**Classroom robot kit, built by pupils**

**Who and why**
- Pupils aged 8 to 11 build it, program it and take it apart for the next class.
- School-supply dealers sell it, so it must survive careless hands and be repairable from spares.

**What it does**
- Drives, turns on the spot and detects obstacles 0.1 to 2 m ahead without touching them.
- Has a touch screen and a forward camera; needs no laptop in class.
- Offers three motor and three sensor ports.

**Targets**
- Assembled size: at most 260 wide, 270 long, 120 mm high (shelf compartment).
- Mass: at most 1.2 kg.
- At least 0.5 m/s on a hard floor.
- Carries 0.3 kg of add-ons, also up a 1-in-10 ramp.
- Runs 4.5 hours per charge.
- Two pupils build it in two 45-minute lessons.
- Fingers stay out of gears and motor terminals.

**Momentary loads**
- 150 N on the front, from meeting a wall.
- 50 N rearward on any undriven floor contact, from a threshold.
- 100 N from a hand leaning on the battery.

**Must fit**
- Classroom hardware: 8-32 UNC x 1/2 in screws, nuts with toothed washers, cross-head screwdriver, 11/32 in ring spanner and socket, small hex keys.
- Our cables: 6P6C modular plugs. Programming: USB-C.
- School chargers: three-cell lithium polymer, XT60 and four-way XH balance plugs.

**Environment**
- Dry classrooms, 10 to 35 °C.

**Business**
- 200 kits a year.
- Dealer price about €390; parts and our labour at most €160.
- We make small batches of plastic and electronic products. There is money for two small mould tools at most, and 40 minutes of our labour per kit.

# The design

**What a classroom does to it**

The wall, the threshold and the leaning hand size the structure. Driving sizes the motors: with 0.3 kg aboard I plan for 1.1 + 0.3 = 1.4 kg, or 13.7 N. A 1-in-10 ramp takes 1.4 N of that.

**Two wheels and a skid**

Four driven wheels would need two more motors and would scrub in every turn. Two wheels driven separately steer by their difference in speed, but need a third support. A swivel caster is another purchase and kicks sideways on reversing. A fixed peg with a 38 mm ball costs one printed piece, so the price aim decides for it. It stands 153 mm behind the axle.

**One deck, with the battery behind the controller**

Stacking the 24 mm battery under the 27.2 mm controller on a deck 79 mm above the floor gives 130 mm, over the 120 allowed. In line they give 106 mm. The battery, centred 95 mm behind the axle, also holds the peg down.

The deck is a 3 mm polycarbonate plate, 147 x 203 mm. Steel of 2 mm would weigh about 430 g against roughly 98 g, and take the robot to about 1.43 kg. Aluminium would be light enough but needs a finish; polycarbonate comes in black and needs none. Acrylic would leave the laser with every hole done, but it breaks sharp. The plate is therefore milled, at a higher price.

The threshold settles the thickness. 50 N acts 57 mm below the plate: 2.85 N m. Across the cable holes about 90 mm of plate is left, so the mean stress is 2,850 / (90 x 3² / 6) = 21 MPa. Beside the peg I estimate 36 MPa, still to be tested, against about 60 for polycarbonate. A 2 mm plate would see 2.25 times as much, about 81 MPa. An 80 x 20 mm bar on the peg spreads the moment.

A hand's 100 N puts 100 x 95 / 153 = 62 N on the peg. Under the battery that bends the plate with 62 x 58 = 3,600 N mm, about 17 MPa. It sags there by about 9 mm and springs back.

**Wheels, motors and torque**

I choose a bought 25 mm brushed gearmotor with encoder magnet, 48.3:1. At 11.1 V it turns the wheel at 134 rpm unloaded. A common 65 mm wheel would give 0.46 m/s, too slow; a 96 mm wheel gives 0.67.

On the ramp the peg carries about 4 N. With friction of 0.3 it drags 1.2 N, so each wheel needs (1.4 + 1.2) x 0.048 / 2 = 0.06 N m. The motor is rated at 0.10 at the wheel and limited to 0.40 peak.

The motors lie in line under the deck, their casings 2.8 mm apart, and the tyres come to 226 mm. A leaning hand puts about 24 N on each wheel, or about 47 N on one wheel just before the robot tips sideways. That acts 22 mm outside the place where the shaft's flat begins. There the 4 mm shaft sees 47 x 22 / 5.1 = 203 MPa, which hardened steel, yielding at 500 or more, carries easily.

Each motor sits in a closed housing with 2 mm vent slots. The housing enters a window in its mount from outside, and two ears bolt to the mount's outer face. Both sides use the same pieces; the right unit is simply turned over.

A brass collar, 11 mm across its flats, is fixed to the shaft by two set screws. It drives a hexagon socket in the wheel, where small crush ribs take up the play. One M4 screw holds the wheel on.

**A front that meets walls**

An ultrasonic module does the ranging. Its cans are the first thing to touch a wall; there is no bumper. Ribs on the rear cover back up the module, and the shell's ears pass the force to the sensor mount.

At the mount, 150 N acts 26 mm below the plate. The tabs reach 38 mm back and pivot on their rear ends, 28 mm behind the screws: 150 x 26 / 28 = 139 N for the two screws together. Tabs of 15 mm would leave a 5 mm lever and 780 N.

**One screw length everywhere**

All 18 structural screws are the classroom's 12.7 mm screw. The thickest joint is the sonar: 5.4 mm ear, 3.3 mm mount and 3.9 mm nut make 12.6. The motor ears make 12.4. That limits these thicknesses, and reliefs in the shells let the ring spanner over the nuts.

**Where the two tools go**

Twelve different plastic pieces of the kit are small-batch shapes. A tool for each is out of reach, so they are printed in PETG, each turned so that a flat face lies on the bed.

The wheels get both tools. The tyre should be bonded on, so that pupils can't pull it off, and that needs a tool that closes on a hub of repeatable size. The hub is moulded in ABS and the TPU tyre is moulded over it. The hub therefore has 1° of draft, walls of about 2 mm and a bead that keys the tyre. A printed adapter behind the hub carries the socket.

**Controller, ports and cables**

The controller holds one main board, a 3.5 inch touch display and the camera. Its base is 19.2 mm high because the board's top lies at 7.4 and the jacks stand 11.6 above it. Motor ports are on the right, sensor ports on the left. The power switch and XT60 socket are at the rear, and USB-C is behind the motor ports.

All six ports share ground, 5 V and signal positions, and the motor cores are open on sensor ports. A lead in the wrong port does no harm. The cables pass round the ends of the battery, through two 14 mm holes behind it and forward under the deck.

The bridges limit each motor to 0.95 A. A motor drawing over 0.35 A for 2 s is cut off, which protects one stalled against a chair leg.

**Who assembles what**

To spare lesson time, we close the controller, motor housings, sonar and wheels. Pupils bolt on the peg, sensor mount and sonar, then the drives, each with its cable already plugged in, then the controller from below. The battery is tied down, the wheels go on and the remaining plugs go in. For charging, the battery plug pulls out by hand. The battery's tie opens by a thumb latch under the deck and is used again; a plain one would need a cutter beside soft lithium cells at each rebuild. The cells are still soft under a leaning hand and in a pupil's: the pack must get a stiff case that bolts down with kit screws, clear of the strip beside the peg. Its joint, the way out for the leads and the room beside the cables have to be worked out.

**Check against the brief**

- Size: met, 231 x 238 x 106 mm, the width taken over the screw heads on the wheels.
- Mass: open. The model's figure is 0.94 kg; adding up the pieces gives nearer 1.1, the planning figure, and the battery case and the runner may bring that to 1.2, the limit itself. To be weighed with them; anything over must come off the printed pieces.
- Speed: met by calculation. 0.67 m/s unloaded at 11.1 V and 0.61 at 10 V; the peg's drag takes a few hundredths.
- Turning on the spot: met. The peg drags 153 mm behind wheels 201 mm apart, which asks 1.2 x 153 / 201 x 0.048 = 0.04 of 0.10 N m a wheel.
- Add-ons and ramp: met. The torque is 0.06 of 0.10 N m. Four spare holes for kit screws lie 58 mm behind the axle, between controller and battery; without them add-ons would have to be strapped on. They are clear of the cables and of the strip beside the peg: 128 mm of plate is left across them, so the threshold's mean stress there is 2,850 / (128 x 3² / 6) = 15 MPa.
- Running time: not shown. 11.1 V x 2.2 Ah / 5 W = 4.9 h is for a new battery, and the 5 W is a guess. The mean draw has to be measured and ageing allowed for; above 24.4 / 4.5 = 5.4 W, or 4.3 W once the battery has aged to 80% of its capacity, the robot needs a larger one.
- Wall: the mount's jambs see about 22 MPa, against about 45 for PETG. To be tested, as the module's cans take the first blow.
- Threshold: estimated 36 MPa in the plate, against about 60 for polycarbonate. To be tested.
- Leaning hand: met at the middle of the battery, about 17 MPa in the plate there and, scaled from the threshold, 36 x 62 x 34 / 2,850 = 27 beside the peg, against about 60. Missed at the battery's outer ends, which lie outside the line from wheel to peg: there the hand can tip the robot. The peg needs one broad runner instead of its ball, wide enough to bring the whole battery in its case inside the support, and the plate's bending and twist under the hand must be worked out again.
- Ranging: the module's usual 0.02 to 4 m covers the 0.1 to 2 m asked; floor echoes to be tested.
- Screen, camera and ports: met, with three ports on each side. Programming without a laptop is open: the touch screen's software has to be worked out.
- Classroom hardware: met, as the battery's tie opens by hand. Cables, USB-C and chargers: met. The wheel screws are M4, turned with the same screwdriver.
- Fingers: met, with 2 mm slots and closed gearboxes.
- Temperature: to be tested at 35 °C.
- Two lessons to build: to be tested.
- Repair: drives, sonar, controller, battery and wheels each come off as a spare; a torn tyre takes its hub with it. The list of spares has yet to be drawn up.
- Mould tools: two, met in number. Their price, the €160, the dealer price and the 40 minutes are not costed, and must be before release.

The main weakness is braking. The peg resists only about 0.25 N m of pitch. With the centre of gravity about 70 mm up, 0.09 N m a wheel already gives 2 x 0.09 / 0.048 x 0.07 = 0.26 N m. A braking limit of 0.37 A, or 0.15 N m, would lift the peg for a moment and drop it back. I therefore set the limit in the firmware to 0.10 A, or 0.04 N m, which gives 0.12 N m of pitch. The rest is kept for friction in the gears, which brakes too; to be tested. From full speed the loaded robot then stops within 1.4 x 0.67² / (2 x 1.67) = 0.19 m. Starting in reverse pitches the robot the same way, and 0.95 A would lift the peg too. The firmware therefore lets the speed in reverse rise by at most 1.2 m/s², which gives 1.4 x 1.2 x 0.07 = 0.12 N m. I left out a bumper for price and simplicity, but that stays open: if the cans don't stand 150 N, one must go ahead of them. A class will drop the robot, which is why the plate is not acrylic. Beyond that a fall from a desk is not designed for yet: the wheel shafts, mounts and shells must be worked out for it, and the whole must be drop-tested from desk height.

**Soft cells and a tipping deck**

The battery case and the runner are not in the model that follows, and they hold up its release. Together they may add 0.1 kg at most, about half of it the case, in 2 mm PETG, with its screws.

design.py (build123d, millimetres) builds the pieces and their assembly, and ends with product, the parts list, where each made piece names the folder of its shop programs. Its other words: bodies: what moves as one, the first standing still; joins: how the copies of a body hold; joints: a tree, each at 0 in the pose drawn; holds_by: the pair that keeps a setting, or hand, or load; stops: copies that meet at the end of a range; couples: gears, screws, belts and cables; rolls: how it runs on the floor; cables: drawn only; order: each copy with the way it comes from, and how far; show: about six seconds of the product at work; along: threaded on before the wire is fixed; in_place: wound, tied or threaded where it sits; yearly: how many are made in a year; spec: the ratings, loads, sizes and flows of such a product; drives: what moves each axis; tools: tool points with their payload. Part 1 of 2:

FILE: design.py
"""Two-wheeled classroom robot: a polycarbonate plate with two geared drives, a skid peg, a sonar, a touchscreen controller and a battery.

x points to the robot's left, y to its rear, z up. The origin is on the floor under the middle of the axle.
"""
import math

from build123d import *


SIDES = (1, -1)  # left, right
LOW = (Align.CENTER, Align.CENTER, Align.MIN)
HIGH = (Align.CENTER, Align.CENTER, Align.MAX)

# ---------------------------------------------------------------- fasteners
UNC_D, UNC_PITCH, UNC_L = 4.166, 0.794, 12.7  # 8-32 UNC x 1/2, ASME B18.6.3
UNC_HEAD_D, UNC_HEAD_H, UNC_HOLE = 8.2, 2.9, 4.5
STAR_AF, STAR_H, STAR_WASHER_D, STAR_WASHER_T = 8.7, 3.2, 9.4, 0.7
PLATE_HOLE = 4.8  # loose, to take up the prints' shrinkage
SPANNER_R, SPANNER_L = 7.2, 11  # room to slip an 11/32 ring spanner, 14 across and 6 thick, over a nut
INSERT_D, INSERT_L = 5.6, 8  # the hole that its 6.1 knurl melts into
TAP_D, TAP_HEAD_D, TAP_PILOT, TAP_HOLE, TAP_WELL = 2.2, 4.2, 1.9, 2.5, 4.6  # ST2.2 tapping screws; a tighter pilot cracks PETG
M3_HOLE, M3_NUT_AF, M3_NUT_H, M3_SINK_D = 3.4, 5.5, 2.4, 6.8
M4_HOLE, M4_HEAD_H = 4.4, 3.1
WALL = 2  # printed shells
PLAY = 0.3  # printed seats, a side
BOARD_T = 1.6

# ---------------------------------------------------------------- chassis
AXLE_Z = 48
PLATE_Z, PLATE_T = 76, 3
DECK_Z = PLATE_Z + PLATE_T
PLATE_W, PLATE_FRONT, PLATE_REAR, PLATE_R = 147, -58, 145, 19
SWEEP_Y, SWEEP_R = 66, 105  # the sides sweep in from here
CABLE_HOLE, CABLE_HOLE_D = (42.5, 119), 14  # behind each end of the battery, clear of the peg's load; a plug passes beside a cable
SPARE_X, SPARE_Y = (28, 44), 58  # holes for add-ons, between controller and battery
FLANGE_T = 4
BRACKET_H = 51

MOUNT_L, MOUNT_T, MOUNT_R, MOUNT_FLANGE = 76, 4.5, 17, 23.5
MOUNT_HOLE = (58.5, 29)
MOUNT_GUSSET_R = 25
GUSSET_T = 2  # thin, to leave the nuts room for a spanner
MOUNT_WINDOW = (36.6, 31, 63.3)  # width, sill, head

FACE_W, FACE_T, FACE_R = 83, 3.3, 10  # sensor mount
FACE_WINDOW = (63.5, 30, 65.5)  # width, sill, head
FACE_HOLE = (31, -48)
TAB_W, TAB_T, TAB_L, TAB_KNEE, TAB_TIP = 21, 5, 38, 15, 10  # they reach under the controller, so that a knock hardly prises the screws
TAB_RIB_T, TAB_RIB_H = 3.8, 10
FACE_BACKING, JAMB_GUSSET_T = 2, 6.5  # they stiffen the window's jambs against a knock on the sonar

PEG_HOLE = (20, 135)
PEG_BALL_D, PEG_BALL_Y = 38, 153
PEG_ROOT_D, PEG_ROOT_Y, PEG_ROOT_R = 17, 131, 2
PEG_PAD_D, PEG_PAD_T, PEG_BAR = 26, 5, (80, 20)  # the bar spreads its moment along the plate's rear edge

# ---------------------------------------------------------------- 6P6C modular jack and plug (IEC 60603-7 family), latch up: away from the board
JACK_W, JACK_L, JACK_H = 13.2, 18, 11.6
JACK_PEGS, JACK_PEG_D = (5.08, 7.88), 3.25  # across, behind the mouth
JACK_PINS, JACK_PIN_D = [(1.27 * (2.5 - k), 16.77 if k % 2 else 14.23) for k in range(6)], 0.76  # pin 1 on the right, looking in
JACK_TAIL = 3.2  # pins and pegs
CONTACT_PITCH, CONTACT_W, CONTACT_ROOT, CONTACT_RISE = 1.02, 0.45, 4, 3
PLUG_W, PLUG_H, PLUG_IN, PLUG_OUT, PLUG_Z = 9.65, 6.6, 11, 2.5, 5
RIBBON_T, RIBBON_PITCH = 2.3, 2.1

# ---------------------------------------------------------------- 25 mm gearmotor, from its mounting face along the shaft
GEAR_FACE_X = 75
GEARBOX_D, GEARBOX_L, GEARBOX_HOLES, GEARBOX_TAP = 25, 21, 17, 5  # 25GA, four stages: two M3 holes round a 7 mm pilot
PILOT_D, PILOT_H = 7, 2.5
SHAFT_D, SHAFT_L, SHAFT_FLAT, SHAFT_PLAY = 4, 12, 3.5, 0.04
MODULE, PINION_Z, WHEEL_Z, SHIFT, BACKLASH = 0.3, 11, 29, 0.35, 0.04
STAGE = WHEEL_Z / PINION_Z
RATIO = STAGE ** 4  # 48.3 : 1
GEAR_PIN_X, GEAR_PIN_D = MODULE * (PINION_Z + WHEEL_Z) / 2, 1.5
GEAR_W, PINION_W, LONG_PINION_W, ROTOR_PINION_W, OUTPUT_GEAR_W = 1.8, 2.3, 8.2, 3, 4
OUTPUT_GEAR_Z, THIRD_GEAR_Z, SECOND_GEAR_Z, FIRST_GEAR_Z = -7, -12.7, -14.9, -17  # their rear faces
SHOULDER_D, END_PLAY = 6, 0.1  # the shaft's shoulder and its gear lie between the two bushes, with this play to each
MID_PLATE_T, REAR_BUSH_D = 3.5, 6
MID_PLATE_Z = OUTPUT_GEAR_Z - END_PLAY - MID_PLATE_T
CAN_D, CAN_L, CAN_T, BRUSH_CAP_T = 24.4, 30.8, 0.8, 2.3
CAN_END = -GEARBOX_L - CAN_L
ARMATURE_D, ARMATURE_L, ARMATURE_Z, SPINDLE_D = 16.6, 15, -41, 2
DISC_D, DISC_T, DISC_Z = 12, 2, CAN_END - 3.8
TAG_X, TAG_T, TAG_L = 9.5, 0.5, 3.5
MOTOR_RPM, MOTOR_VOLTS = 7000, 12  # unloaded

# ---------------------------------------------------------------- motor housing
POD_H, POD_W, POD_R = 30, 36, 5
POD_EAR_Y, POD_EAR_D, POD_EAR_T = 24, 10, 4
DISC_GAP, CAP_L = 3, 13.4  # the jack's pins stay 1.4 off the magnet disc, the Hall latches 1.9
POD_BOARD_Z = DISC_Z - DISC_GAP
POD_SEAM_Z = POD_BOARD_Z - BOARD_T
LINK_W, LINK_L, LINK_HOLE = 0.64, 9, 1.1  # pins from the motor's tags through the board
LINK_X = TAG_X + (TAG_T + LINK_W) / 2
VENT_L, VENT_W, VENT_PITCH, VENT_Z = 11, 2, (14, 4), -31  # above and below the motor
POD_BOSS, POD_BOSS_D, POD_SEAT_T = (10, 12.5), 6, 3
POD_SCREWS = [(s * POD_BOSS[0], s * POD_BOSS[1]) for s in SIDES]

# ---------------------------------------------------------------- wheel, from its inner face outward
WHEEL_X, WHEEL_D, WHEEL_W = 88, 96, 25
RIM_D, RIM_BORE, DRAFT = 86, 82, math.tan(math.radians(1))
BEAD_W, BEAD_H = 3, 0.6  # keys the tyre on the rim
CROWN, SEAM_W, SEAM_H, TYRE_EDGE = 0.2, 0.6, 0.15, 0.6
WEB_Z, WEB_T, WEB_LEDGE, RIB_FOOT = 14, 2, 2.4, 0.6
SPOKES, SPOKE_T, SPOKE_SWEEP, POCKET_R = 6, 2.2, 30, 1.2
BOLT_CIRCLE, BOLT_BOSS_D, SPARE_CIRCLE, SPARE_BOSS_D, NAVE_D = 32, 6.4, 16, 5.6, 11.4
NAVE_BORE, SPIGOT_D, SPIGOT_H = 8.4, 11.4, 1
BOSS_D, BOSS_PROUD = 18.5, 3.2
ADAPTER_D, ADAPTER_T, NUT_POCKET = 42, 4, 2
CRUSH_R, CRUSH_L, CRUSH_LEAD, CRUSH_PITCH, CRUSH_BITE = 0.5, 3, 2, 4, 0.03  # ribs in the hexagon socket, which the collar flattens as it first goes in
COLLAR_X, COLLAR_AF, COLLAR_L, COLLAR_CHAMFER = 79, 11, 18, 0.5
COLLAR_BORE_L = GEAR_FACE_X + SHAFT_L - COLLAR_X  # the shaft bottoms in it, which keeps the collar off the housing
COLLAR_LAND = COLLAR_AF - 0.4  # across its end faces
SET_SCREW_Z, SET_SCREW_L, SET_SCREW_ANGLES = 3.3, 4, (90, 210)  # the first bears on the flat
WHEEL_TURN = {1: 13 * 360 / WHEEL_Z, -1: -5 * 360 / WHEEL_Z}

# ---------------------------------------------------------------- sonar, from the mount's front face forward
SONAR_Z = 50
SONAR_W, SONAR_H, SONAR_R, SONAR_EDGE = 60.5, 27.5, 2, 0.6
SONAR_FRONT, SONAR_SEAM, SONAR_COVER_T = 5.4, -25.5, 4
SONAR_EAR_X, SONAR_EAR_D = 36, 10.5
EYE_PITCH, EYE_D, EYE_L, EYE_PROUD, EYE_HOLE = 26, 16, 12, 3, 17
MESH_T, MESH_PITCH = 0.8, 1
MODULE_W, MODULE_H = 45, 20  # HC-SR04
MODULE_Z = SONAR_FRONT + EYE_PROUD - EYE_L
MODULE_POST = (20.5, 8)
HEADER_Y, HEADER_L, HEADER_PITCH, HEADER_HOLE = 8.5, 8.5, 2.54, 1  # straight pins, along the module's upper edge
SOCKET_W, SOCKET_H, SOCKET_Z = 36, 23.1, -9.5  # the socket board stands behind the module, with its jack toward the floor
SONAR_SCREW = (26, 3)

# ---------------------------------------------------------------- controller, from the middle of its underside
CASE_Y = 5
POST_PITCH, POST_D = (88.9, 77.7), 10
CASE_W, CASE_L, BASE_H, LID_H, LID_EDGE = POST_PITCH[0] + POST_D, 70.4, 19.2, 8, 0.8
POST_BLEND = 1.5
LID_WELL = 5.5  # depth to the lid screws
SCREEN_W, SCREEN_L, SCREEN_X, BEZEL_T = 75, 50, 1.7, 1.3
DISPLAY_W, DISPLAY_L, DISPLAY_T = 85, 56, 3.6
GASKET_T, GASKET_FITTED = 1, 0.7
SHELF_Z = LID_H - BEZEL_T - GASKET_FITTED - DISPLAY_T
FRAME_L, FRAME_T, FRAME_WINDOW, FRAME_SCREW = 63, 2, (76, 47), (45, 29)
FRAME_PAD_H, FRAME_PILOT_L = 0.5, 4.5  # pads under the screws' heads keep their tips 0.5 off the pilots' floors, which are 1.1 thick
LIP_T, LIP_H, LIP_L = 1.2, 1.5, 84
PORT_PITCH, PORT_PROUD, PORT_ROW_Y = 15.4, 1.5, {1: 0, -1: -4.5}  # the motor ports lie further forward
MAIN_W, MAIN_L, MAIN_TOP = 94, 65.4, 7.4
MAIN_HOLES = [(42, 30), (42, -30), (-30, 29.5), (-42, -30)]
MAIN_PROPS = [(-14, 29), (6, 28), (-20, -12), (20, -2)]
CAMERA_X, CAMERA_Z, CAMERA_HOLE = -2.3, 13.2, 7.5
CAMERA_W, CAMERA_T, CRADLE_W = 8.5, 3.5, 12.5
KEEPER_W, KEEPER_L = 6, 5  # the display frame's finger behind the camera
DISPLAY_FLEX, CAMERA_FLEX, FLEX_MOUTH = (19, 1.5), (CAMERA_X, -17.5), 4.4  # their sockets on the main board
XT_X, XT_W, XT_H, XT_L, XT_PITCH, XT_PROUD = -14, 15.6, 8.3, 16.4, 7.2, 3.8  # XT60, with a finger's room on each side
XT_DEPTH, XT_GRIP, XT_PIN_D, XT_LEG_D = 8, 8, 3.5, 2.7
XT_Y = CASE_L / 2 + XT_PROUD
USB_Y, USB_WINDOW = 26, (13, 7.2)  # room for a USB-C plug's grip, in the right wall behind the motor ports
SWITCH_X, SWITCH_Y, SWITCH_TRAVEL, KNOB_W, KNOB_L = 16, 29.2, 2, 2, 4
SWITCH_W, SWITCH_L, SWITCH_H = 8.6, 4.4, 4.7
SLIDER_W, SLIDER_H, SLIDER_PROUD, SLIDER_NECK, SLIDER_PLAY = 10, 8, 6, 5, 0.2  # the thumb piece on the switch's knob
SWITCH_LEGS = [(-4.1, 1.5), (-2, 0.9), (0, 0.9), (2, 0.9), (4.1, 1.5)]  # place, hole

# ---------------------------------------------------------------- battery
PACK_L, PACK_W, PACK_H, PACK_R, PACK_Y = 104, 34, 24, 2.5, 95
PACK_VOLTS = 11.1
SLEEVE_T, SLEEVE_MOUTH, CELLS, CELL_L = 0.5, (27, 15), 3, 96
LEAD_D = 3.6
TIE_W, TIE_T, TIE_SLOT = 4.8, 1.2, (8, 5.8)  # round-ended slots that lie along the plate's stress
TIE_FRONT, TIE_REAR = PACK_Y - PACK_W / 2 - LEAD_D - 0.9, PACK_Y + PACK_W / 2
BALANCE_AT, BALANCE_EXIT, BALANCE_PITCH = (12, 120), (47.5, 13), 1.4  # its plug, and where its leads leave the pack


def corners(x, y):
    return [(a * x, b * y) for a in SIDES for b in SIDES]


def pair(x, y):
    return [(s * x, y) for s in SIDES]


def level(z):
    return Plane.XY.offset(z)


def port_places():
    """The six jacks in the controller: sensor ports 1 to 3 on the left, motor ports A to C on the right."""
    return [Location((s * (CASE_W / 2 + PORT_PROUD), PORT_ROW_Y[s] + k * PORT_PITCH, 0), (0, 0, 90 * s)) for s in SIDES for k in (-1, 0, 1)]


def soften(part, size):
    """Rounds the edges of the top face, which lies on the printer's bed: a chamfer there, blended into the walls."""
    top = part.faces().sort_by(Axis.Z)[-1]
    chamfer(top.edges(), size)
    knee = top.center().Z - size
    fillet(part.edges().filter_by(lambda e: abs(e.bounding_box().min.Z - knee) < 1e-3 and e.bounding_box().size.Z < 1e-3), 2 * size)


def spanner_room(length):
    """Cut from a wall beside a nut: from z = 0 downward, ending in a slope that prints without support."""
    with BuildPart() as room:
        Cylinder(SPANNER_R, length, align=HIGH)
        with Locations((0, 0, -length)):
            Cone(SPANNER_R - WALL, SPANNER_R, WALL, align=HIGH)
    return room.part


def jack_holes(place):
    """The holes (x, y, d) in a board for a jack at that place."""
    holes = [(x, y, JACK_PEG_D) for x, y in pair(*JACK_PEGS)] + [(x, y, JACK_PIN_D) for x, y in JACK_PINS]
    return [(*tuple((place * Pos(x, y)).position)[:2], d) for x, y, d in holes]


# ================================================================ chassis
def plate_outline():
    centre, side = PLATE_W / 2 - SWEEP_R, PLATE_W / 2
    rear = centre + math.sqrt(SWEEP_R ** 2 - (PLATE_REAR - SWEEP_Y) ** 2)
    with BuildSketch() as outline:
        with BuildLine():
            Polyline((0, PLATE_FRONT), (side, PLATE_FRONT), (side, SWEEP_Y))
            RadiusArc((side, SWEEP_Y), (rear, PLATE_REAR), -SWEEP_R)
            Line((rear, PLATE_REAR), (0, PLATE_REAR))
            mirror(about=Plane.YZ)
        make_face()
        fillet([v for v in outline.vertices() if abs(v.X) > 1 and abs(v.Y - SWEEP_Y) > 1], PLATE_R)
    return outline.sketch


PLATE_HOLES = pair(*PEG_HOLE) + pair(*FACE_HOLE) + corners(*MOUNT_HOLE)
CASE_HOLES = [(x, y + CASE_Y) for x, y in corners(POST_PITCH[0] / 2, POST_PITCH[1] / 2)]
SPARE_HOLES = [hole for x in SPARE_X for hole in pair(x, SPARE_Y)]
TIE_SLOTS = [(0, y + s * (TIE_SLOT[0] / 2 - 1.8)) for y, s in ((TIE_FRONT, -1), (TIE_REAR, 1))]


def make_base_plate():
    outline = plate_outline()
    with BuildPart() as plate:
        with BuildSketch():
            add(outline)
            with Locations(*PLATE_HOLES, *CASE_HOLES, *SPARE_HOLES):
                Circle(PLATE_HOLE / 2, mode=Mode.SUBTRACT)
            with Locations(*pair(*CABLE_HOLE)):
                Circle(CABLE_HOLE_D / 2, mode=Mode.SUBTRACT)
            with Locations(*TIE_SLOTS):
                SlotOverall(*TIE_SLOT, rotation=90, mode=Mode.SUBTRACT)
        extrude(amount=PLATE_T)
    return plate.part


def gusset(radius, reach):
    """The hollow corner under a flange that reaches so far: from the origin toward -x and -y."""
    with BuildSketch() as web:
        Rectangle(min(radius, reach), radius, align=Align.MAX)
        with Locations((-radius, -radius)):
            Circle(radius, mode=Mode.SUBTRACT)
    return web.sketch


def make_motor_mount():
    """Origin: the middle of the top outer edge. The motor unit goes through its window from outside."""
    width, sill, head = MOUNT_WINDOW
    web = gusset(MOUNT_GUSSET_R, MOUNT_FLANGE - MOUNT_T)
    with BuildPart() as mount:
        with BuildSketch(Plane.YZ) as wall:
            Rectangle(MOUNT_L, BRACKET_H, align=(Align.CENTER, Align.MAX))
            fillet(wall.vertices().group_by(Axis.Y)[0], MOUNT_R)
            with Locations((0, (sill + head) / 2 - PLATE_Z)):
                RectangleRounded(width, head - sill, 1, mode=Mode.SUBTRACT)
            with Locations(*pair(POD_EAR_Y, AXLE_Z - PLATE_Z)):
                Circle(UNC_HOLE / 2, mode=Mode.SUBTRACT)
        extrude(amount=-MOUNT_T)
        with BuildSketch():
            Rectangle(MOUNT_FLANGE, MOUNT_L, align=(Align.MAX, Align.CENTER))
            with Locations(*[(MOUNT_HOLE[0] - PLATE_W / 2, s * MOUNT_HOLE[1]) for s in SIDES]):
                Circle(UNC_HOLE / 2, mode=Mode.SUBTRACT)
        extrude(amount=-FLANGE_T)
        with BuildSketch(*[Plane.XZ.offset(s * (MOUNT_L - GUSSET_T) / 2) for s in SIDES]):
            with Locations((-MOUNT_T, -FLANGE_T)):
                add(web)
        extrude(amount=GUSSET_T / 2, both=True)
    return mount.part


def make_sensor_mount():
    """Origin: the middle of the top front edge."""
    width, sill, head = FACE_WINDOW
    outer, inner, backed = FACE_W / 2, FACE_W / 2 - TAB_W, PLATE_Z - SONAR_Z - SONAR_EAR_D / 2
    ears = pair(SONAR_EAR_X, SONAR_Z - PLATE_Z)
    with BuildPart() as mount:
        with BuildSketch(Plane.XZ) as face:
            Rectangle(FACE_W, BRACKET_H, align=(Align.CENTER, Align.MAX))
            fillet(face.vertices().group_by(Axis.Y)[0], FACE_R)
            with Locations((0, (sill + head) / 2 - PLATE_Z)):
                Rectangle(width, head - sill, mode=Mode.SUBTRACT)
            with Locations(*ears):
                Circle(UNC_HOLE / 2, mode=Mode.SUBTRACT)
        extrude(amount=-FACE_T)
        with BuildSketch(Plane.XZ.offset(-FACE_T)):
            Rectangle(FACE_W - 2 * FACE_BACKING, backed, align=(Align.CENTER, Align.MAX))
            with Locations((0, (sill + head) / 2 - PLATE_Z)):
                Rectangle(width, head - sill, mode=Mode.SUBTRACT)
        extrude(amount=-FACE_BACKING)
        with BuildSketch(*[Plane.YZ.offset(s * (outer - JAMB_GUSSET_T / 2)) for s in SIDES]):  # gussets down the jambs
            Polygon((FACE_T, -TAB_T), (FACE_T, -backed), (FACE_T + FACE_BACKING, -backed), (TAB_KNEE, -TAB_T), align=None)
        extrude(amount=JAMB_GUSSET_T / 2, both=True)
        with BuildSketch(Plane.XZ.offset(-FACE_T)):  # a spanner reaches the sonar's nuts
            with Locations(*ears):
                Circle(SPANNER_R)
        extrude(amount=-TAB_KNEE, mode=Mode.SUBTRACT)
        with BuildSketch(level(-TAB_T)):  # a socket reaches the tabs' nuts
            with Locations(*pair(FACE_HOLE[0], FACE_HOLE[1] - PLATE_FRONT)):
                Circle(FACE_HOLE[1] - PLATE_FRONT - FACE_T - 0.05)
        extrude(amount=-BRACKET_H, mode=Mode.SUBTRACT)
        with BuildSketch() as tabs:
            Polygon((inner, 0), (outer, 0), (outer, TAB_KNEE), (inner + TAB_TIP, TAB_L), (inner, TAB_L), align=None)
            fillet(tabs.vertices().group_by(Axis.Y)[-1].sort_by(Axis.X)[-1], 4)
            mirror(about=Plane.YZ)
            with Locations(*pair(FACE_HOLE[0], FACE_HOLE[1] - PLATE_FRONT)):
                Circle(UNC_HOLE / 2, mode=Mode.SUBTRACT)
        extrude(amount=-TAB_T)
        with BuildSketch(*[Plane.YZ.offset(s * (inner + TAB_RIB_T / 2)) for s in SIDES]):  # ribs over the sonar
            Polygon((0, 0), (0, -TAB_RIB_H), (TAB_KNEE, -TAB_RIB_H), (TAB_L, -TAB_T), (TAB_L, 0), align=None)
        extrude(amount=TAB_RIB_T / 2, both=True)
    return mount.part


def make_rear_peg():
    """A skid: a ball on a stem that leans rearward. Origin: under the plate, between its screws."""
    radius, root_y = PEG_BALL_D / 2, PEG_ROOT_Y - PEG_HOLE[1]
    root, ball = Vector(0, root_y, -PEG_PAD_T), Vector(0, PEG_BALL_Y - PEG_HOLE[1], radius - PLATE_Z)
    length = (root - ball).length
    flare = math.asin((radius - PEG_ROOT_D / 2) / length)
    touch = (radius * math.cos(flare), radius * math.sin(flare))
    top = length + PEG_ROOT_D / 2
    stem = Plane(ball, x_dir=(1, 0, 0), z_dir=Vector(1, 0, 0).cross(root - ball))
    with BuildPart() as peg:
        with BuildSketch(stem):
            with BuildLine():
                RadiusArc((0, -radius), touch, -radius)
                Polyline(touch, (touch[0] - (top - touch[1]) * math.tan(flare), top), (0, top), (0, -radius))
            make_face()
        revolve(axis=Axis(ball, root - ball))
        split(bisect_by=level(-PEG_PAD_T), keep=Keep.BOTTOM)
        with BuildSketch():
            SlotOverall(*PEG_BAR)
            with Locations((0, root_y)):
                Circle(PEG_PAD_D / 2)
            with Locations(*pair(PEG_HOLE[0], 0)):
                Circle(UNC_HOLE / 2, mode=Mode.SUBTRACT)
        extrude(amount=-PEG_PAD_T)
        seat = peg.faces().filter_by(Plane.XY).sort_by(Axis.Z)[0]
        fillet(max(seat.inner_wires(), key=lambda wire: wire.length).edges(), PEG_ROOT_R)
    return peg.part


# ================================================================ gearmotor (bought as one unit)
def gear_outline(teeth, shift):
    """A 20 degree involute outline with a tooth on +x."""
    pitch, pressure = MODULE * teeth / 2, math.radians(20)
    base, root, tip = pitch * math.cos(pressure), pitch - MODULE * (1.25 - shift), pitch + MODULE * (0.95 + shift)
    involute = lambda a: math.tan(a) - a
    half_pitch = (MODULE * (math.pi / 2 + 2 * shift * math.tan(pressure)) - BACKLASH / 2) / (2 * pitch)
    half = lambda r: half_pitch + involute(pressure) - involute(math.acos(min(base / r, 1)))
    at = lambda r, a: (r * math.cos(a), r * math.sin(a))
    foot, step = max(base, root + 0.05), 2 * math.pi / teeth
    radii = (foot, (foot + tip) / 2, tip)
    with BuildSketch() as outline:
        with BuildLine():
            for a in (k * step for k in range(teeth)):
                ThreePointArc(*[at(r, a - half(r)) for r in radii])
                Line(at(tip, a - half(tip)), at(tip, a + half(tip)))
                ThreePointArc(*[at(r, a + half(r)) for r in radii[::-1]])
                Polyline(at(foot, a + half(foot)), at(root, a + half(foot)), at(root, a + step - half(foot)), at(foot, a + step - half(foot)))
        make_face()
    return outline.sketch


def make_gearbox_frame():
    """Three plates on two posts, in a sleeve, with the pin of the first and third gears."""
    posts = [(0, s * GEARBOX_HOLES / 2) for s in SIDES]
    with BuildPart() as frame:
        Cylinder(GEARBOX_D / 2, GEARBOX_L, align=HIGH)
        for top, bottom in ((-PILOT_H, MID_PLATE_Z + MID_PLATE_T), (MID_PLATE_Z, WALL - GEARBOX_L)):
            with BuildSketch(level(top)):
                Circle(GEARBOX_D / 2 - 0.5)
                with Locations(*posts):
                    Circle(2.5, mode=Mode.SUBTRACT)
            extrude(amount=bottom - top, mode=Mode.SUBTRACT)
        with Locations((GEAR_PIN_X, 0, MID_PLATE_Z)):
            Cylinder(2.3, MID_PLATE_T, align=LOW, mode=Mode.SUBTRACT)
        with Locations((GEAR_PIN_X, 0, 0)):
            Cylinder((GEAR_PIN_D - SHAFT_PLAY) / 2, GEARBOX_L, align=HIGH)
        with Locations((GEAR_PIN_X, 0, -GEARBOX_L)):
            Cylinder(1.5, GEARBOX_L + FIRST_GEAR_Z - 0.1, align=LOW)
        Cylinder(PILOT_D / 2, PILOT_H, align=HIGH, mode=Mode.SUBTRACT)
        with Locations((0, 0, MID_PLATE_Z)):
            Cylinder(REAR_BUSH_D / 2, MID_PLATE_T, align=LOW, mode=Mode.SUBTRACT)
        with Locations((0, 0, -GEARBOX_L)):
            Cylinder(3.1, WALL, align=LOW, mode=Mode.SUBTRACT)
        with Locations(*posts):
            Cylinder(1.5, GEARBOX_TAP, align=HIGH, mode=Mode.SUBTRACT)
    return frame.part


def make_front_bush():
    with BuildPart() as bush:
        Cylinder(PILOT_D / 2, 2 * PILOT_H)
        chamfer(bush.edges().sort_by(Axis.Z)[-1], 0.3)
        Hole(SHAFT_D / 2)
    return bush.part


def make_rear_bush():
    with BuildPart() as bush:
        Cylinder(REAR_BUSH_D / 2, MID_PLATE_T, align=LOW)
        Hole(SHAFT_D / 2)
    return bush.part


def make_output_shaft():
    """With the last gear and its thrust shoulder; its tail carries the second gear."""
    teeth = gear_outline(WHEEL_Z, -SHIFT)
    with BuildPart() as shaft:
        with Locations((0, 0, SHAFT_L)):
            Cylinder((SHAFT_D - SHAFT_PLAY) / 2, SHAFT_L - MID_PLATE_Z + END_PLAY, align=HIGH)
        chamfer(shaft.edges().sort_by(Axis.Z)[-1], 0.3)
        with BuildSketch(level(OUTPUT_GEAR_Z)):
            add(teeth)
        extrude(amount=OUTPUT_GEAR_W)
        with Locations((0, 0, OUTPUT_GEAR_Z)):
            Cylinder(SHOULDER_D / 2, -PILOT_H - END_PLAY - OUTPUT_GEAR_Z, align=LOW)
        Cylinder((GEAR_PIN_D - SHAFT_PLAY) / 2, -SECOND_GEAR_Z, align=HIGH)
        with Locations((0, SHAFT_FLAT, PILOT_H + 1)):
            Box(SHAFT_D, SHAFT_D, SHAFT_L, align=LOW, mode=Mode.SUBTRACT)
    return shaft.part


def cluster(pinion_w):
    wheel, pinion = gear_outline(WHEEL_Z, -SHIFT), gear_outline(PINION_Z, SHIFT)
    with BuildPart() as gear:
        extrude(wheel, GEAR_W)
        extrude(pinion, GEAR_W + pinion_w)
        Hole(GEAR_PIN_D / 2)
    return gear.part


def make_first_gear():
    return cluster(PINION_W)


def make_second_gear():
    return cluster(PINION_W)


def make_third_gear():
    return cluster(LONG_PINION_W)


def make_motor_can():
    with BuildPart() as can:
        with Locations((0, 0, -GEARBOX_L)):
            Cylinder(CAN_D / 2, CAN_L, align=HIGH)
            fillet(can.edges().sort_by(Axis.Z)[-1], 1)
            Cylinder(3.1, WALL, align=LOW)
        with Locations((0, 0, CAN_END)):
            Cylinder(CAN_D / 2 - CAN_T, CAN_L - CAN_T, align=LOW, mode=Mode.SUBTRACT)
        Hole(SPINDLE_D / 2)
    return can.part


def make_field_magnet():
    with BuildPart() as magnet:
        with BuildSketch(Plane.XZ):
            with Locations((ARMATURE_D / 2 + 0.4, ARMATURE_Z - 1.5)):
                Rectangle((CAN_D - ARMATURE_D) / 2 - CAN_T - 0.4, ARMATURE_L + 3, align=Align.MIN)
        revolve(axis=Axis.Z, revolution_arc=130)
    return magnet.part


def make_brush_cap():
    """With the rear bearing, the two brushes and the solder tags."""
    with BuildPart() as cap:
        with Locations((0, 0, CAN_END)):
            Cylinder(CAN_D / 2 - CAN_T, BRUSH_CAP_T, align=LOW)
            Cylinder(3, 1.3, align=HIGH)
        with Locations(*[(s * 5.55, 0, CAN_END) for s in SIDES]):
            Box(6, 2, BRUSH_CAP_T + 3, align=LOW)
        with Locations(*[(s * TAG_X, 0, CAN_END) for s in SIDES]):
            Box(TAG_T, 1.6, TAG_L, align=HIGH)
        Hole(SPINDLE_D / 2)
    return cap.part


def make_motor_rotor():
    """Spindle, three-pole armature with its coils, commutator and pinion."""
    pinion, front = gear_outline(PINION_Z, SHIFT), FIRST_GEAR_Z + GEAR_W
    with BuildPart() as rotor:
        with BuildSketch(level(ARMATURE_Z)):
            Circle(ARMATURE_D / 2)
            Circle(ARMATURE_D / 2 - 1.2, mode=Mode.SUBTRACT)
            with PolarLocations(ARMATURE_D / 2, 3, start_angle=60):
                Rectangle(4, 2, mode=Mode.SUBTRACT)
            with PolarLocations(3.75, 3):
                Rectangle(7.5, 2.6)
        extrude(amount=ARMATURE_L)
        with BuildSketch(level(ARMATURE_Z - 2)):
            with PolarLocations(4.2, 3):
                RectangleRounded(3.8, 6.4, 1.2)
        extrude(amount=ARMATURE_L + 4)
        with Locations((0, 0, CAN_END + BRUSH_CAP_T + 0.1)):
            Cylinder(2.5, CAN_L - BRUSH_CAP_T - CAN_T - 0.2, align=LOW)
        with Locations((0, 0, front)):
            Cylinder((SPINDLE_D - SHAFT_PLAY) / 2, front - DISC_Z, align=HIGH)
        with BuildSketch(level(front)):
            add(pinion)
        extrude(amount=-ROTOR_PINION_W)
    return rotor.part


def make_encoder_disc():
    """Six poles on its face, so that two latches a quarter turn apart count in quadrature."""
    with BuildPart() as disc:
        Cylinder(DISC_D / 2, DISC_T, align=LOW)
        Hole((SPINDLE_D - SHAFT_PLAY) / 2)
    return disc.part


# ================================================================ motor unit
def make_motor_housing():
    """Origin: the gearbox's face; the ears lie along y."""
    relief, ears = spanner_room(MOUNT_T + SPANNER_L), [(0, s * POD_EAR_Y) for s in SIDES]
    with BuildPart() as housing:
        with BuildSketch(level(PILOT_H)):
            RectangleRounded(POD_H, POD_W, POD_R)
        extrude(amount=POD_SEAM_Z - PILOT_H)
        with BuildSketch(level(PILOT_H)):
            SlotCenterToCenter(2 * POD_EAR_Y, POD_EAR_D, rotation=90)
        extrude(amount=-POD_EAR_T)
        fillet([e for e in housing.edges().filter_by(Axis.Z) if abs(abs(e.center().X) - POD_EAR_D / 2) < 0.01 and abs(abs(e.center().Y) - POD_W / 2) < 0.01], 3)
        chamfer(housing.faces().sort_by(Axis.Z)[-1].edges(), 0.5)
        with BuildSketch():
            RectangleRounded(POD_H - 2 * WALL, POD_W - 2 * WALL, POD_R - WALL)
            with Locations(*corners(POD_BOSS[0] + 1, POD_BOSS[1] + 1)):
                RectangleRounded(POD_BOSS_D + 1, POD_BOSS_D + 1, 2.8, mode=Mode.SUBTRACT)
            with Locations(*ears):
                Circle(SPANNER_R + WALL, mode=Mode.SUBTRACT)
        extrude(amount=POD_BOARD_Z, mode=Mode.SUBTRACT)
        with Locations(*[(x, y, PILOT_H - POD_EAR_T) for x, y in ears]):
            add(relief, mode=Mode.SUBTRACT)
        with BuildSketch(level(POD_BOARD_Z)):
            RectangleRounded(POD_H - 2 * WALL, POD_W - 2 * WALL, POD_R - WALL)
        extrude(amount=-BOARD_T, mode=Mode.SUBTRACT)
        with BuildSketch(Plane((0, 0, VENT_Z), (0, 0, 1), (1, 0, 0))):
            with GridLocations(*VENT_PITCH, 3, 4):
                SlotOverall(VENT_L, VENT_W)
        extrude(amount=POD_H, both=True, mode=Mode.SUBTRACT)
        with Locations(*[(x, y, POD_BOARD_Z) for x, y in POD_SCREWS]):
            Cylinder(TAP_PILOT / 2, 7, align=LOW, mode=Mode.SUBTRACT)
        with Locations(level(PILOT_H)):
            with Locations(*[(0, s * GEARBOX_HOLES / 2) for s in SIDES]):
                CounterSinkHole(M3_HOLE / 2, M3_SINK_D / 2, PILOT_H, 90)
            with Locations(*ears):
                Hole(UNC_HOLE / 2, POD_EAR_T)
        pilot = (PILOT_D + PLAY) / 2
        Cylinder(pilot, PILOT_H, align=LOW, mode=Mode.SUBTRACT)
        Cone(pilot + 0.5, pilot, 0.5, align=LOW, mode=Mode.SUBTRACT)
    return housing.part


def make_motor_cap():
    """Origin: the middle of its rim. It clamps the encoder board on the housing and frames the jack."""
    with BuildPart() as cap:
        with BuildSketch():
            RectangleRounded(POD_H, POD_W, POD_R)
        extrude(amount=-CAP_L)
        chamfer(cap.faces().sort_by(Axis.Z)[0].edges(), 0.5)
        with BuildSketch():
            RectangleRounded(POD_H - 2 * WALL, POD_W - 2 * WALL, POD_R - WALL)
            with Locations(*[(x + math.copysign(1, x), y + math.copysign(1, y)) for x, y in POD_SCREWS]):
                RectangleRounded(POD_BOSS_D + 2, POD_BOSS_D + 2, POD_BOSS_D / 2, mode=Mode.SUBTRACT)
            with Locations((0, POD_W / 2)):
                Rectangle(JACK_W + 2 * PLAY, 3 * WALL)
        extrude(amount=-JACK_H - 0.2, mode=Mode.SUBTRACT)
        with Locations(Plane((0, 0, -CAP_L), (1, 0, 0), (0, 0, -1))):
            with Locations(*[(x, -y) for x, y in POD_SCREWS]):
                CounterBoreHole(TAP_HOLE / 2, TAP_WELL / 2, CAP_L - POD_SEAT_T)
    return cap.part


def make_motor_link():
    """Soldered along a tag of the motor, and in the encoder board."""
    with BuildPart() as link:
        Box(LINK_W, LINK_W, LINK_L, align=HIGH)
    return link.part


ENCODER_JACK = Location((0, POD_W / 2, 0), (0, 0, 180))
ENCODER_SIZE = (POD_H - 2 * WALL - 2 * PLAY, POD_W - 2 * WALL - 2 * PLAY)


def drill(holes):
    """Round holes (x, y, d), as a sketch."""
    with BuildSketch() as pattern:
        for x, y, d in holes:
            with Locations((x, y)):
                Circle(d / 2)
    return pattern.sketch


def make_encoder_board():
    """The jack is on top; the Hall latches are underneath, facing the magnet disc."""
    holes = drill(jack_holes(ENCODER_JACK) + [(-x, y, TAP_HOLE) for x, y in POD_SCREWS] + [(x, y, LINK_HOLE) for x, y in pair(LINK_X, 0)])
    with BuildPart() as board:
        with BuildSketch():
            RectangleRounded(*ENCODER_SIZE, WALL)
            add(holes, mode=Mode.SUBTRACT)
        extrude(amount=BOARD_T)
    return board.part


def make_collar():
    """Bore for the 4 mm shaft at z = 0, M4 thread at the far end, two M3 set screws."""
    corner = COLLAR_AF / math.sqrt(3)
    with BuildPart() as collar:
        with BuildSketch():
            RegularPolygon(COLLAR_AF / 2, 6, major_radius=False)
        extrude(amount=COLLAR_L)
        with BuildSketch(Plane.XZ):
            bore, lead, edge = SHAFT_D / 2, COLLAR_CHAMFER, COLLAR_LAND / 2
            Polygon((bore, lead), (bore + lead, 0), (edge, 0), (corner + 0.1, corner + 0.1 - edge), (corner + 0.1, COLLAR_L - corner - 0.1 + edge),
                    (edge, COLLAR_L), (bore + lead, COLLAR_L), (bore, COLLAR_L - lead), align=None)
        revolve(axis=Axis.Z, mode=Mode.INTERSECT)
        for angle in SET_SCREW_ANGLES:
            with Locations(Rot(0, 0, angle) * Pos(0, 0, SET_SCREW_Z) * Rot(0, 90, 0)):
                Cylinder(1.5, COLLAR_AF, align=LOW, mode=Mode.SUBTRACT)
    return collar.part


# ================================================================ wheel
def spoke_pocket(inset):
    """The room between two swept spokes and the rim."""
    step, knee = 360 / SPOKES, Vector(BOLT_CIRCLE / 2, 0)
    tip = knee + Vector(RIM_D, 0).rotate(Axis.Z, SPOKE_SWEEP)
    turned = lambda p: p.rotate(Axis.Z, step)
    with BuildSketch() as pocket:
        Polygon(*[(p.X, p.Y) for p in (Vector(), knee, tip, turned(tip), turned(knee))], align=None)
        offset(amount=-SPOKE_T / 2 - inset, kind=Kind.INTERSECTION)
        Circle(RIM_BORE / 2 - inset, mode=Mode.INTERSECT)
        Circle(NAVE_D / 2 + inset, mode=Mode.SUBTRACT)
        fillet(pocket.vertices().sort_by_distance((0, 0, 0))[-2:], POCKET_R)
    return pocket.sketch


def rim_line():
    """Where rim and tyre meet, as (radius, distance from the middle plane), from the bead to one face."""
    rim, half = RIM_D / 2, WHEEL_W / 2
    foot = rim + (half - BEAD_W / 2) * DRAFT
    return [(foot + BEAD_H, 0), (foot + BEAD_H - 0.1, BEAD_W / 2 - BEAD_H), (foot, BEAD_W / 2), (rim, half)]


def make_wheel_hub():
    """Origin: the middle of the inner face. The inner half is empty; six swept spokes stand on a web in the outer half."""
    mid, web_top, height = WHEEL_W / 2, WEB_Z + WEB_T, WHEEL_W - WEB_Z
    lean, line = (height - WEB_T - RIB_FOOT) * DRAFT, rim_line()
    with BuildPart() as opening:
        loft([level(z) * spoke_pocket(inset) for z, inset in ((WHEEL_W, 0), (web_top + RIB_FOOT, lean), (web_top, lean + RIB_FOOT))], ruled=True)
        loft([level(z) * spoke_pocket(inset) for z, inset in ((web_top, WEB_LEDGE), (WEB_Z, WEB_LEDGE + 3 * WEB_T * DRAFT))], ruled=True)
    with BuildPart() as hub:
        with BuildSketch(Plane.XZ) as section:
            root = (RIM_BORE / 2 - WEB_Z * DRAFT, WEB_Z)
            Polygon((0, WEB_Z), root, (RIM_BORE / 2, 0), *[(r, mid - z) for r, z in line[:0:-1]], *[(r, mid + z) for r, z in line], (0, WHEEL_W), align=None)
            fillet(section.vertices().sort_by_distance(root)[0], RIB_FOOT)
        revolve(axis=Axis.Z)
        with PolarLocations(0, SPOKES):
            add(opening.part, mode=Mode.SUBTRACT)
        with Locations(level(WEB_Z)):
            for circle, boss in ((SPARE_CIRCLE, SPARE_BOSS_D), (BOLT_CIRCLE, BOLT_BOSS_D)):
                with PolarLocations(circle / 2, SPOKES):
                    Cone(boss / 2 + height * DRAFT, boss / 2, height, align=LOW)
            Cone(SPIGOT_D / 2 - SPIGOT_H, SPIGOT_D / 2, SPIGOT_H, align=HIGH)
        with BuildSketch(Plane.XZ):  # the nave is solid under the wheel screw's head
            seat, bore, hole = WHEEL_W - M4_HEAD_H, NAVE_BORE / 2, M4_HOLE / 2
            Polygon((0, WEB_Z - SPIGOT_H), (hole + 0.15, WEB_Z - SPIGOT_H), (hole, seat), (bore - 0.05, seat), (bore + 0.05, WHEEL_W), (0, WHEEL_W), align=None)
        revolve(axis=Axis.Z, mode=Mode.SUBTRACT)
        with Locations(level(WEB_Z)):
            for circle, hole in ((SPARE_CIRCLE, 3), (BOLT_CIRCLE, M3_HOLE - 0.2)):
                with PolarLocations(circle / 2, SPOKES):
                    Cone(hole / 2, hole / 2 + 0.1, height, align=LOW, mode=Mode.SUBTRACT)
    return hub.part


def make_wheel_adapter():
    """A flange with six nut pockets, and a boss with a hexagon socket, whose flats drive and whose crush ribs take up the play. Origin as the hub's."""
    back, floor = WEB_Z - ADAPTER_T, COLLAR_X + COLLAR_L - WHEEL_X
    with BuildPart() as adapter:
        with BuildSketch(Plane.XZ):
            boss, spigot = BOSS_D / 2, SPIGOT_D / 2 + 0.1
            Polygon((M4_HOLE / 2, -BOSS_PROUD), (boss - 0.5, -BOSS_PROUD), (boss, 0.5 - BOSS_PROUD), (boss, back - 1.5), (boss + 1.5, back), (ADAPTER_D / 2, back),
                    (ADAPTER_D / 2, WEB_Z - 0.4), (ADAPTER_D / 2 - 0.4, WEB_Z), (spigot, WEB_Z), (M4_HOLE / 2, WEB_Z - spigot + M4_HOLE / 2), align=None)
        revolve(axis=Axis.Z)
        with BuildSketch(level(-BOSS_PROUD)):
            RegularPolygon((COLLAR_AF + PLAY) / 2, 6, major_radius=False)
        extrude(amount=floor + BOSS_PROUD, mode=Mode.SUBTRACT)
        chamfer(adapter.faces().sort_by(Axis.Z)[0].inner_wires()[0].edges(), 0.5)
        with PolarLocations(COLLAR_AF / 2 - CRUSH_BITE + CRUSH_R, 3, start_angle=30):  # two on every other flat, each with a lead-in
            with Locations(*[(0, s * CRUSH_PITCH / 2, floor - CRUSH_L) for s in SIDES]):
                Cylinder(CRUSH_R, CRUSH_L, align=LOW)
                Cone(CRUSH_R / 2, CRUSH_R, CRUSH_LEAD, align=HIGH)
        with BuildSketch(level(back)):
            with PolarLocations(BOLT_CIRCLE / 2, SPOKES):
                RegularPolygon(M3_NUT_AF / 2 + 0.15, 6, major_radius=False, rotation=30)
        extrude(amount=NUT_POCKET, mode=Mode.SUBTRACT)
        with PolarLocations(BOLT_CIRCLE / 2, SPOKES):
            Hole(M3_HOLE / 2)
    return adapter.part


def make_tyre():
    """Origin: its centre, on the mould's parting, which leaves the seam round the tread."""
    rim, tread, half = RIM_D / 2, WHEEL_D / 2 - SEAM_H, WHEEL_W / 2
    side = [*rim_line(), (tread - CROWN, half), (tread, SEAM_W / 2)]
    with BuildPart() as tyre:
        with BuildSketch(Plane.XZ) as section:
            Polygon(*[(r, -z) for r, z in side], (WHEEL_D / 2, 0), *side[:0:-1], align=None)
            fillet([v for v in section.vertices() if abs(v.Y) > half - 0.1 and v.X > rim + 1], TYRE_EDGE)
        revolve(axis=Axis.Z)
    return tyre.part


# ================================================================ sonar
def make_sonar_shell():
    """Origin: between the cans, on the mount's face; z points forward and y up."""
    relief, floor = spanner_room(FACE_T + SPANNER_L), SONAR_FRONT - WALL
    with BuildPart() as shell:
        with BuildSketch(level(SONAR_SEAM)):
            RectangleRounded(SONAR_W, SONAR_H, SONAR_R)
        extrude(amount=SONAR_FRONT - SONAR_SEAM)
        with BuildSketch():
            SlotCenterToCenter(2 * SONAR_EAR_X, SONAR_EAR_D)
        extrude(amount=SONAR_FRONT)
        fillet([e for e in shell.edges().filter_by(Axis.Z) if abs(abs(e.center().X) - SONAR_W / 2) < 0.01 and abs(abs(e.center().Y) - SONAR_EAR_D / 2) < 0.01], 3)
        soften(shell, SONAR_EDGE)
        with BuildSketch(level(floor)):
            Rectangle(MODULE_W + 1.5, MODULE_H + 2 * PLAY)
        extrude(amount=SONAR_SEAM - floor, mode=Mode.SUBTRACT)
        with Locations(*pair(SONAR_EAR_X, 0)):
            add(relief, mode=Mode.SUBTRACT)
        with BuildSketch(level(SOCKET_Z)):  # leaves two ledges for the socket board
            Rectangle(MODULE_W + 1.5, SONAR_H - 2 * WALL)
        extrude(amount=SONAR_SEAM - SOCKET_Z, mode=Mode.SUBTRACT)
        with BuildSketch(level(SOCKET_Z - BOARD_T + PLAY)):  # the jack's notch in the underside
            with Locations((0, -SONAR_H / 2)):
                Rectangle(JACK_W + 2 * PLAY, 2 * WALL + 1)
        extrude(amount=SONAR_SEAM, mode=Mode.SUBTRACT)
        with BuildSketch(level(floor)):  # seats for the module's corners
            with Locations(*corners(MODULE_POST[0] + 1, MODULE_POST[1] + 2)):
                Rectangle(4, 5)
        extrude(amount=MODULE_Z - floor)
        with Locations(*[(x, y, SONAR_SEAM) for x, y in pair(*SONAR_SCREW)]):
            Cylinder(TAP_PILOT / 2, 9, align=LOW, mode=Mode.SUBTRACT)
        with Locations(level(SONAR_FRONT)):
            with Locations(*pair(EYE_PITCH / 2, 0)):
                Hole(EYE_HOLE / 2, WALL)
            with Locations(*pair(SONAR_EAR_X, 0)):
                Hole(UNC_HOLE / 2, SONAR_FRONT)
    return shell.part


def make_sonar_cover():
    """Origin: the middle of its joint face. Two stepped ribs keep module and socket board on their seats, and take a knock on the cans."""
    board = SOCKET_Z - BOARD_T - SONAR_SEAM
    with BuildPart() as cover:
        with BuildSketch():
            RectangleRounded(SONAR_W, SONAR_H, SONAR_R)
        extrude(amount=-SONAR_COVER_T)
        chamfer(cover.faces().sort_by(Axis.Z)[0].edges(), 0.5)
        for x, height in ((MODULE_POST[0], MODULE_Z - BOARD_T - SONAR_SEAM), (SOCKET_W / 2, board)):
            with BuildSketch():
                with Locations(*pair(x, 0)):
                    RectangleRounded(4, MODULE_H - 2, 1)
            extrude(amount=height)
        with Locations((0, (WALL - SONAR_H) / 2)):  # a tongue closes the notch behind the jack
            Box(JACK_W + PLAY, WALL, board - JACK_H - 0.2, align=LOW)
        with Locations(Plane((0, 0, -SONAR_COVER_T), (-1, 0, 0), (0, 0, -1))):
            with Locations(*pair(*SONAR_SCREW)):
                CounterBoreHole(TAP_HOLE / 2, TAP_WELL / 2, SONAR_COVER_T - WALL)
    return cover.part


HEADER = [((k - 1.5) * HEADER_PITCH, HEADER_Y) for k in range(4)]


def make_sonar_module():
    """The module's board with its crystal, chips and header. Origin as the shell's."""
    back = MODULE_Z - BOARD_T
    with BuildPart() as module:
        with Locations((0, 0, MODULE_Z)):
            Box(MODULE_W, MODULE_H, BOARD_T, align=HIGH)
        with BuildSketch(level(MODULE_Z)):
            with Locations((0, -7.5)):
                SlotOverall(10, 3.8)
        extrude(amount=3.5)
        with Locations(*[(x, -1, back) for x in (-13, 0, 13)]):
            Box(4, 9, 1.5, align=HIGH)
        with Locations((0, HEADER_Y, back)):
            Box(4 * HEADER_PITCH, 2.5, 2.5, align=HIGH)
        with Locations(*[(x, y, back) for x, y in HEADER]):
            Box(0.64, 0.64, HEADER_L, align=HIGH)
    return module.part


def make_transducer():
    with BuildPart() as can:
        Cylinder(EYE_D / 2, EYE_L, align=LOW)
        fillet(can.edges().sort_by(Axis.Z)[-1], 0.6)
        with Locations((0, 0, EYE_L)):
            Hole(EYE_D / 2 - 1.5, 1.5)
    return can.part


def make_transducer_screen():
    radius = EYE_D / 2 - 1.5
    with BuildPart() as screen:
        for z, turn in ((0, 0), (MESH_T / 2, 90)):
            with BuildSketch(level(z).rotated((0, 0, turn))):
                with GridLocations(MESH_PITCH, 0, 13, 1):
                    Rectangle(0.6 * MESH_PITCH, 2 * radius)
                Circle(radius - 0.2, mode=Mode.INTERSECT)
            extrude(amount=MESH_T / 2)
        with BuildSketch():
            Circle(radius)
            Circle(radius - 0.5, mode=Mode.SUBTRACT)
        extrude(amount=MESH_T)
    return screen.part


SOCKET_JACK = Location((0, -SONAR_H / 2, 0))


def make_sonar_board():
    holes = drill(jack_holes(SOCKET_JACK) + [(x, y, HEADER_HOLE) for x, y in HEADER])
    with BuildPart() as board:
        with BuildSketch():
            RectangleRounded(SOCKET_W, SOCKET_H, 1)
            add(holes, mode=Mode.SUBTRACT)
        extrude(amount=BOARD_T)
    return board.part


# ================================================================ controller
POSTS = corners(POST_PITCH[0] / 2, POST_PITCH[1] / 2)
ROOM_W, ROOM_L = CASE_W - 2 * WALL, CASE_L - 2 * WALL
REAR_NOTCHES = [(XT_X, XT_W + 2 * PLAY, XT_H + PLAY),  # place, width, height over the board
                (SWITCH_X, SLIDER_NECK + SWITCH_TRAVEL + 2 * PLAY, SLIDER_H + PLAY)]


def case_outline():
    with BuildSketch() as outline:
        Rectangle(CASE_W, CASE_L)
        with Locations(*pair(POST_PITCH[0] / 2, 0)):
            SlotCenterToCenter(POST_PITCH[1], POST_D, rotation=90)
        fillet([v for v in outline.vertices() if abs(abs(v.Y) - CASE_L / 2) < 0.01 and abs(v.X) < POST_PITCH[0] / 2], POST_BLEND)
    return outline.sketch

def make_controller_base():
    outline, seat = case_outline(), MAIN_TOP - BOARD_T
    with BuildPart() as base:
        extrude(outline, BASE_H)
        chamfer(base.faces().sort_by(Axis.Z)[0].edges(), 0.4)
        with BuildSketch(level(WALL)):
            RectangleRounded(ROOM_W, ROOM_L, 1)
        extrude(amount=BASE_H, mode=Mode.SUBTRACT)
        with BuildSketch(level(WALL)):  # bosses and props under the board
            with Locations(*MAIN_HOLES):
                Circle(2.8)
            with Locations(*MAIN_PROPS):
                Circle(2)
        extrude(amount=seat - WALL)
        with Locations((CAMERA_X, (CAMERA_T - ROOM_L) / 2, WALL)):  # the camera's cradle
            Box(CRADLE_W, CAMERA_T, CAMERA_Z - WALL, align=LOW)
        with Locations((CAMERA_X, (CAMERA_T - ROOM_L) / 2, CAMERA_Z)):
            Box(CAMERA_W + PLAY, CAMERA_T, CAMERA_W + PLAY, mode=Mode.SUBTRACT)
        with Locations((CAMERA_X, -CASE_L / 2, CAMERA_Z)):
            Cylinder(CAMERA_HOLE / 2, 2 * WALL, rotation=(90, 0, 0), mode=Mode.SUBTRACT)
        with BuildSketch(level(MAIN_TOP - PLAY)):  # notches, so that the finished board drops in
            with Locations(*port_places()):
                Rectangle(JACK_W + 2 * PLAY, 2 * (WALL + PORT_PROUD + 0.5))
            for x, width, _ in REAR_NOTCHES:
                with Locations((x, CASE_L / 2)):
                    Rectangle(width, 2 * WALL + 1)
        extrude(amount=BASE_H, mode=Mode.SUBTRACT)
        with BuildSketch(Plane.YZ.offset(-CASE_W / 2)):
            with Locations((USB_Y, MAIN_TOP + 1.6)):
                RectangleRounded(*USB_WINDOW, 2.5)
        extrude(amount=WALL, mode=Mode.SUBTRACT)
        with Locations(*POSTS):
            Cylinder(INSERT_D / 2, UNC_L - PLATE_T + 0.5, align=LOW, mode=Mode.SUBTRACT)
            Hole(TAP_PILOT / 2)
        with Locations(*[(x, y, UNC_L - PLATE_T + 0.5) for x, y in POSTS]):
            Cone(INSERT_D / 2, TAP_PILOT / 2, (INSERT_D - TAP_PILOT) / 2, align=LOW, mode=Mode.SUBTRACT)
        with Locations(*MAIN_HOLES):
            Hole(TAP_PILOT / 2)
    return base.part


def make_controller_lid():
    """Origin: the middle of the seam."""
    outline, lip_y = case_outline(), ROOM_L / 2 - 0.2 - LIP_T / 2
    with BuildPart() as lid:
        extrude(outline, LID_H)
        soften(lid, LID_EDGE)
        with BuildSketch():
            RectangleRounded(ROOM_W, 2 * lip_y - LIP_T, 1)
        extrude(amount=SHELF_Z, mode=Mode.SUBTRACT)
        with BuildSketch():
            Rectangle(DISPLAY_W + 2 * PLAY, DISPLAY_L + 2 * PLAY)
        extrude(amount=LID_H - BEZEL_T, mode=Mode.SUBTRACT)
        with Locations((SCREEN_X, 0)):
            Box(SCREEN_W, SCREEN_L, LID_H, align=LOW, mode=Mode.SUBTRACT)
        with Locations(*[(0, s * lip_y) for s in SIDES]):  # lips that locate it in the base
            Box(LIP_L, LIP_T, LIP_H, align=HIGH)
        for x, width, height in REAR_NOTCHES:  # tongues that close the rear notches
            with Locations((x, (CASE_L - WALL - 0.2) / 2)):
                Box(width - 0.4, WALL + 0.2, BASE_H - MAIN_TOP - height, align=HIGH)
        with Locations(*[(x, y, SHELF_Z) for x, y in corners(*FRAME_SCREW)]):
            Cylinder(TAP_PILOT / 2, FRAME_PILOT_L, align=LOW, mode=Mode.SUBTRACT)
        with Locations(*[(x, y, LID_H) for x, y in POSTS]):
            CounterBoreHole(TAP_HOLE / 2, TAP_WELL / 2, LID_WELL)
    return lid.part


def make_display_frame():
    """It holds the display in the lid; its finger keeps the camera in its window."""
    back = CAMERA_T - ROOM_L / 2 + 0.1
    with BuildPart() as frame:
        with BuildSketch():
            RectangleRounded(ROOM_W - 2 * PLAY, FRAME_L, 2)
            RectangleRounded(*FRAME_WINDOW, 3, mode=Mode.SUBTRACT)
            with Locations(*corners(*FRAME_SCREW)):
                Circle(TAP_HOLE / 2, mode=Mode.SUBTRACT)
        extrude(amount=FRAME_T)
        with BuildSketch():
            with Locations(*corners(*FRAME_SCREW)):
                Circle(TAP_HEAD_D / 2)
                Circle(TAP_HOLE / 2, mode=Mode.SUBTRACT)
        extrude(amount=-FRAME_PAD_H)
        with BuildSketch(Plane.YZ.offset(CAMERA_X)):
            Polygon((back, 0), (back, 1 - KEEPER_L), (back + 1, -KEEPER_L), (back + 2, -KEEPER_L), (back + 3, 0), align=None)
        extrude(amount=KEEPER_W / 2, both=True)
    return frame.part


def make_display_gasket():
    with BuildPart() as gasket:
        with BuildSketch():
            RectangleRounded(DISPLAY_W, DISPLAY_L, 1)
            with Locations((SCREEN_X, 0)):
                RectangleRounded(SCREEN_W + 0.5, SCREEN_L + 0.5, 0.5, mode=Mode.SUBTRACT)
        extrude(amount=GASKET_T)
    return gasket.part


def make_display():
    with BuildPart() as display:
        Box(DISPLAY_W, DISPLAY_L, DISPLAY_T, align=LOW)
    return display.part


def make_camera():
    """Origin: its front face; the lens points along z."""
    with BuildPart() as camera:
        Box(CAMERA_W, CAMERA_W, CAMERA_T, align=HIGH)
        Cylinder(CAMERA_HOLE / 2 - 0.15, WALL - 0.2, align=LOW)
        with Locations((0, 0, WALL - 0.2)):
            Cone(0.8, 1.6, 0.6, align=HIGH, mode=Mode.SUBTRACT)
    return camera.part


MAIN_NOTCH = (CRADLE_W + 1, 2 * CAMERA_T + 1)  # round the camera's cradle
XT_LEGS = [(XT_X + s * XT_PITCH / 2, XT_Y - XT_L) for s in SIDES]


def main_board_outline():
    with BuildSketch() as outline:
        RectangleRounded(MAIN_W, MAIN_L, 2)
        with Locations((CAMERA_X, -MAIN_L / 2)):
            RectangleRounded(*MAIN_NOTCH, 1, mode=Mode.SUBTRACT)
    return outline.sketch


def make_main_board():
    outline = main_board_outline()
    holes = drill([h for place in port_places() for h in jack_holes(place)] + [(x, y, TAP_HOLE) for x, y in MAIN_HOLES]
                  + [(x, y, XT_LEG_D) for x, y in XT_LEGS] + [(SWITCH_X + x, SWITCH_Y, d) for x, d in SWITCH_LEGS])
    with BuildPart() as board:
        with BuildSketch():
            add(outline)
            add(holes, mode=Mode.SUBTRACT)
        extrude(amount=BOARD_T)
    return board.part


# ================================================================ connectors
CONTACT_PLANES = [Plane.YZ.offset(CONTACT_PITCH * (k - 2.5)) for k in range(6)]


def make_jack():
    """Origin: under the middle of its mouth, which faces -y. Latch up."""
    top, floor, front = PLUG_Z + PLUG_H / 2, PLUG_Z - PLUG_H / 2 - 0.05, (Align.CENTER, Align.MIN, Align.MIN)
    with BuildPart() as jack:
        Box(JACK_W, JACK_L, JACK_H, align=front)
        with Locations((0, 0, floor)):
            Box(PLUG_W + 0.15, PLUG_IN, PLUG_H + 0.1, align=front, mode=Mode.SUBTRACT)
        with Locations((0, 0, top)):
            Box(6.4, PLUG_IN, 1.2, align=front, mode=Mode.SUBTRACT)
            Box(3.6, PLUG_IN, 2.4, align=front, mode=Mode.SUBTRACT)
        with Locations((0, 1.5, top)):  # the latch springs up behind this lip
            Box(6.4, PLUG_IN - 1.5, 2.4, align=front, mode=Mode.SUBTRACT)
        with BuildSketch(*CONTACT_PLANES):  # the spring contacts
            Polygon((CONTACT_ROOT, floor), (CONTACT_ROOT + 1, floor), (PLUG_IN, floor + CONTACT_RISE - CONTACT_W), (PLUG_IN, floor + CONTACT_RISE), align=None)
        extrude(amount=CONTACT_W / 2, both=True)
        with Locations(*pair(*JACK_PEGS)):
            Cylinder(JACK_PEG_D / 2 - 0.05, JACK_TAIL, align=HIGH)
        with Locations(*JACK_PINS):
            Cylinder(JACK_PIN_D / 2 - 0.12, JACK_TAIL, align=HIGH)
    return jack.part
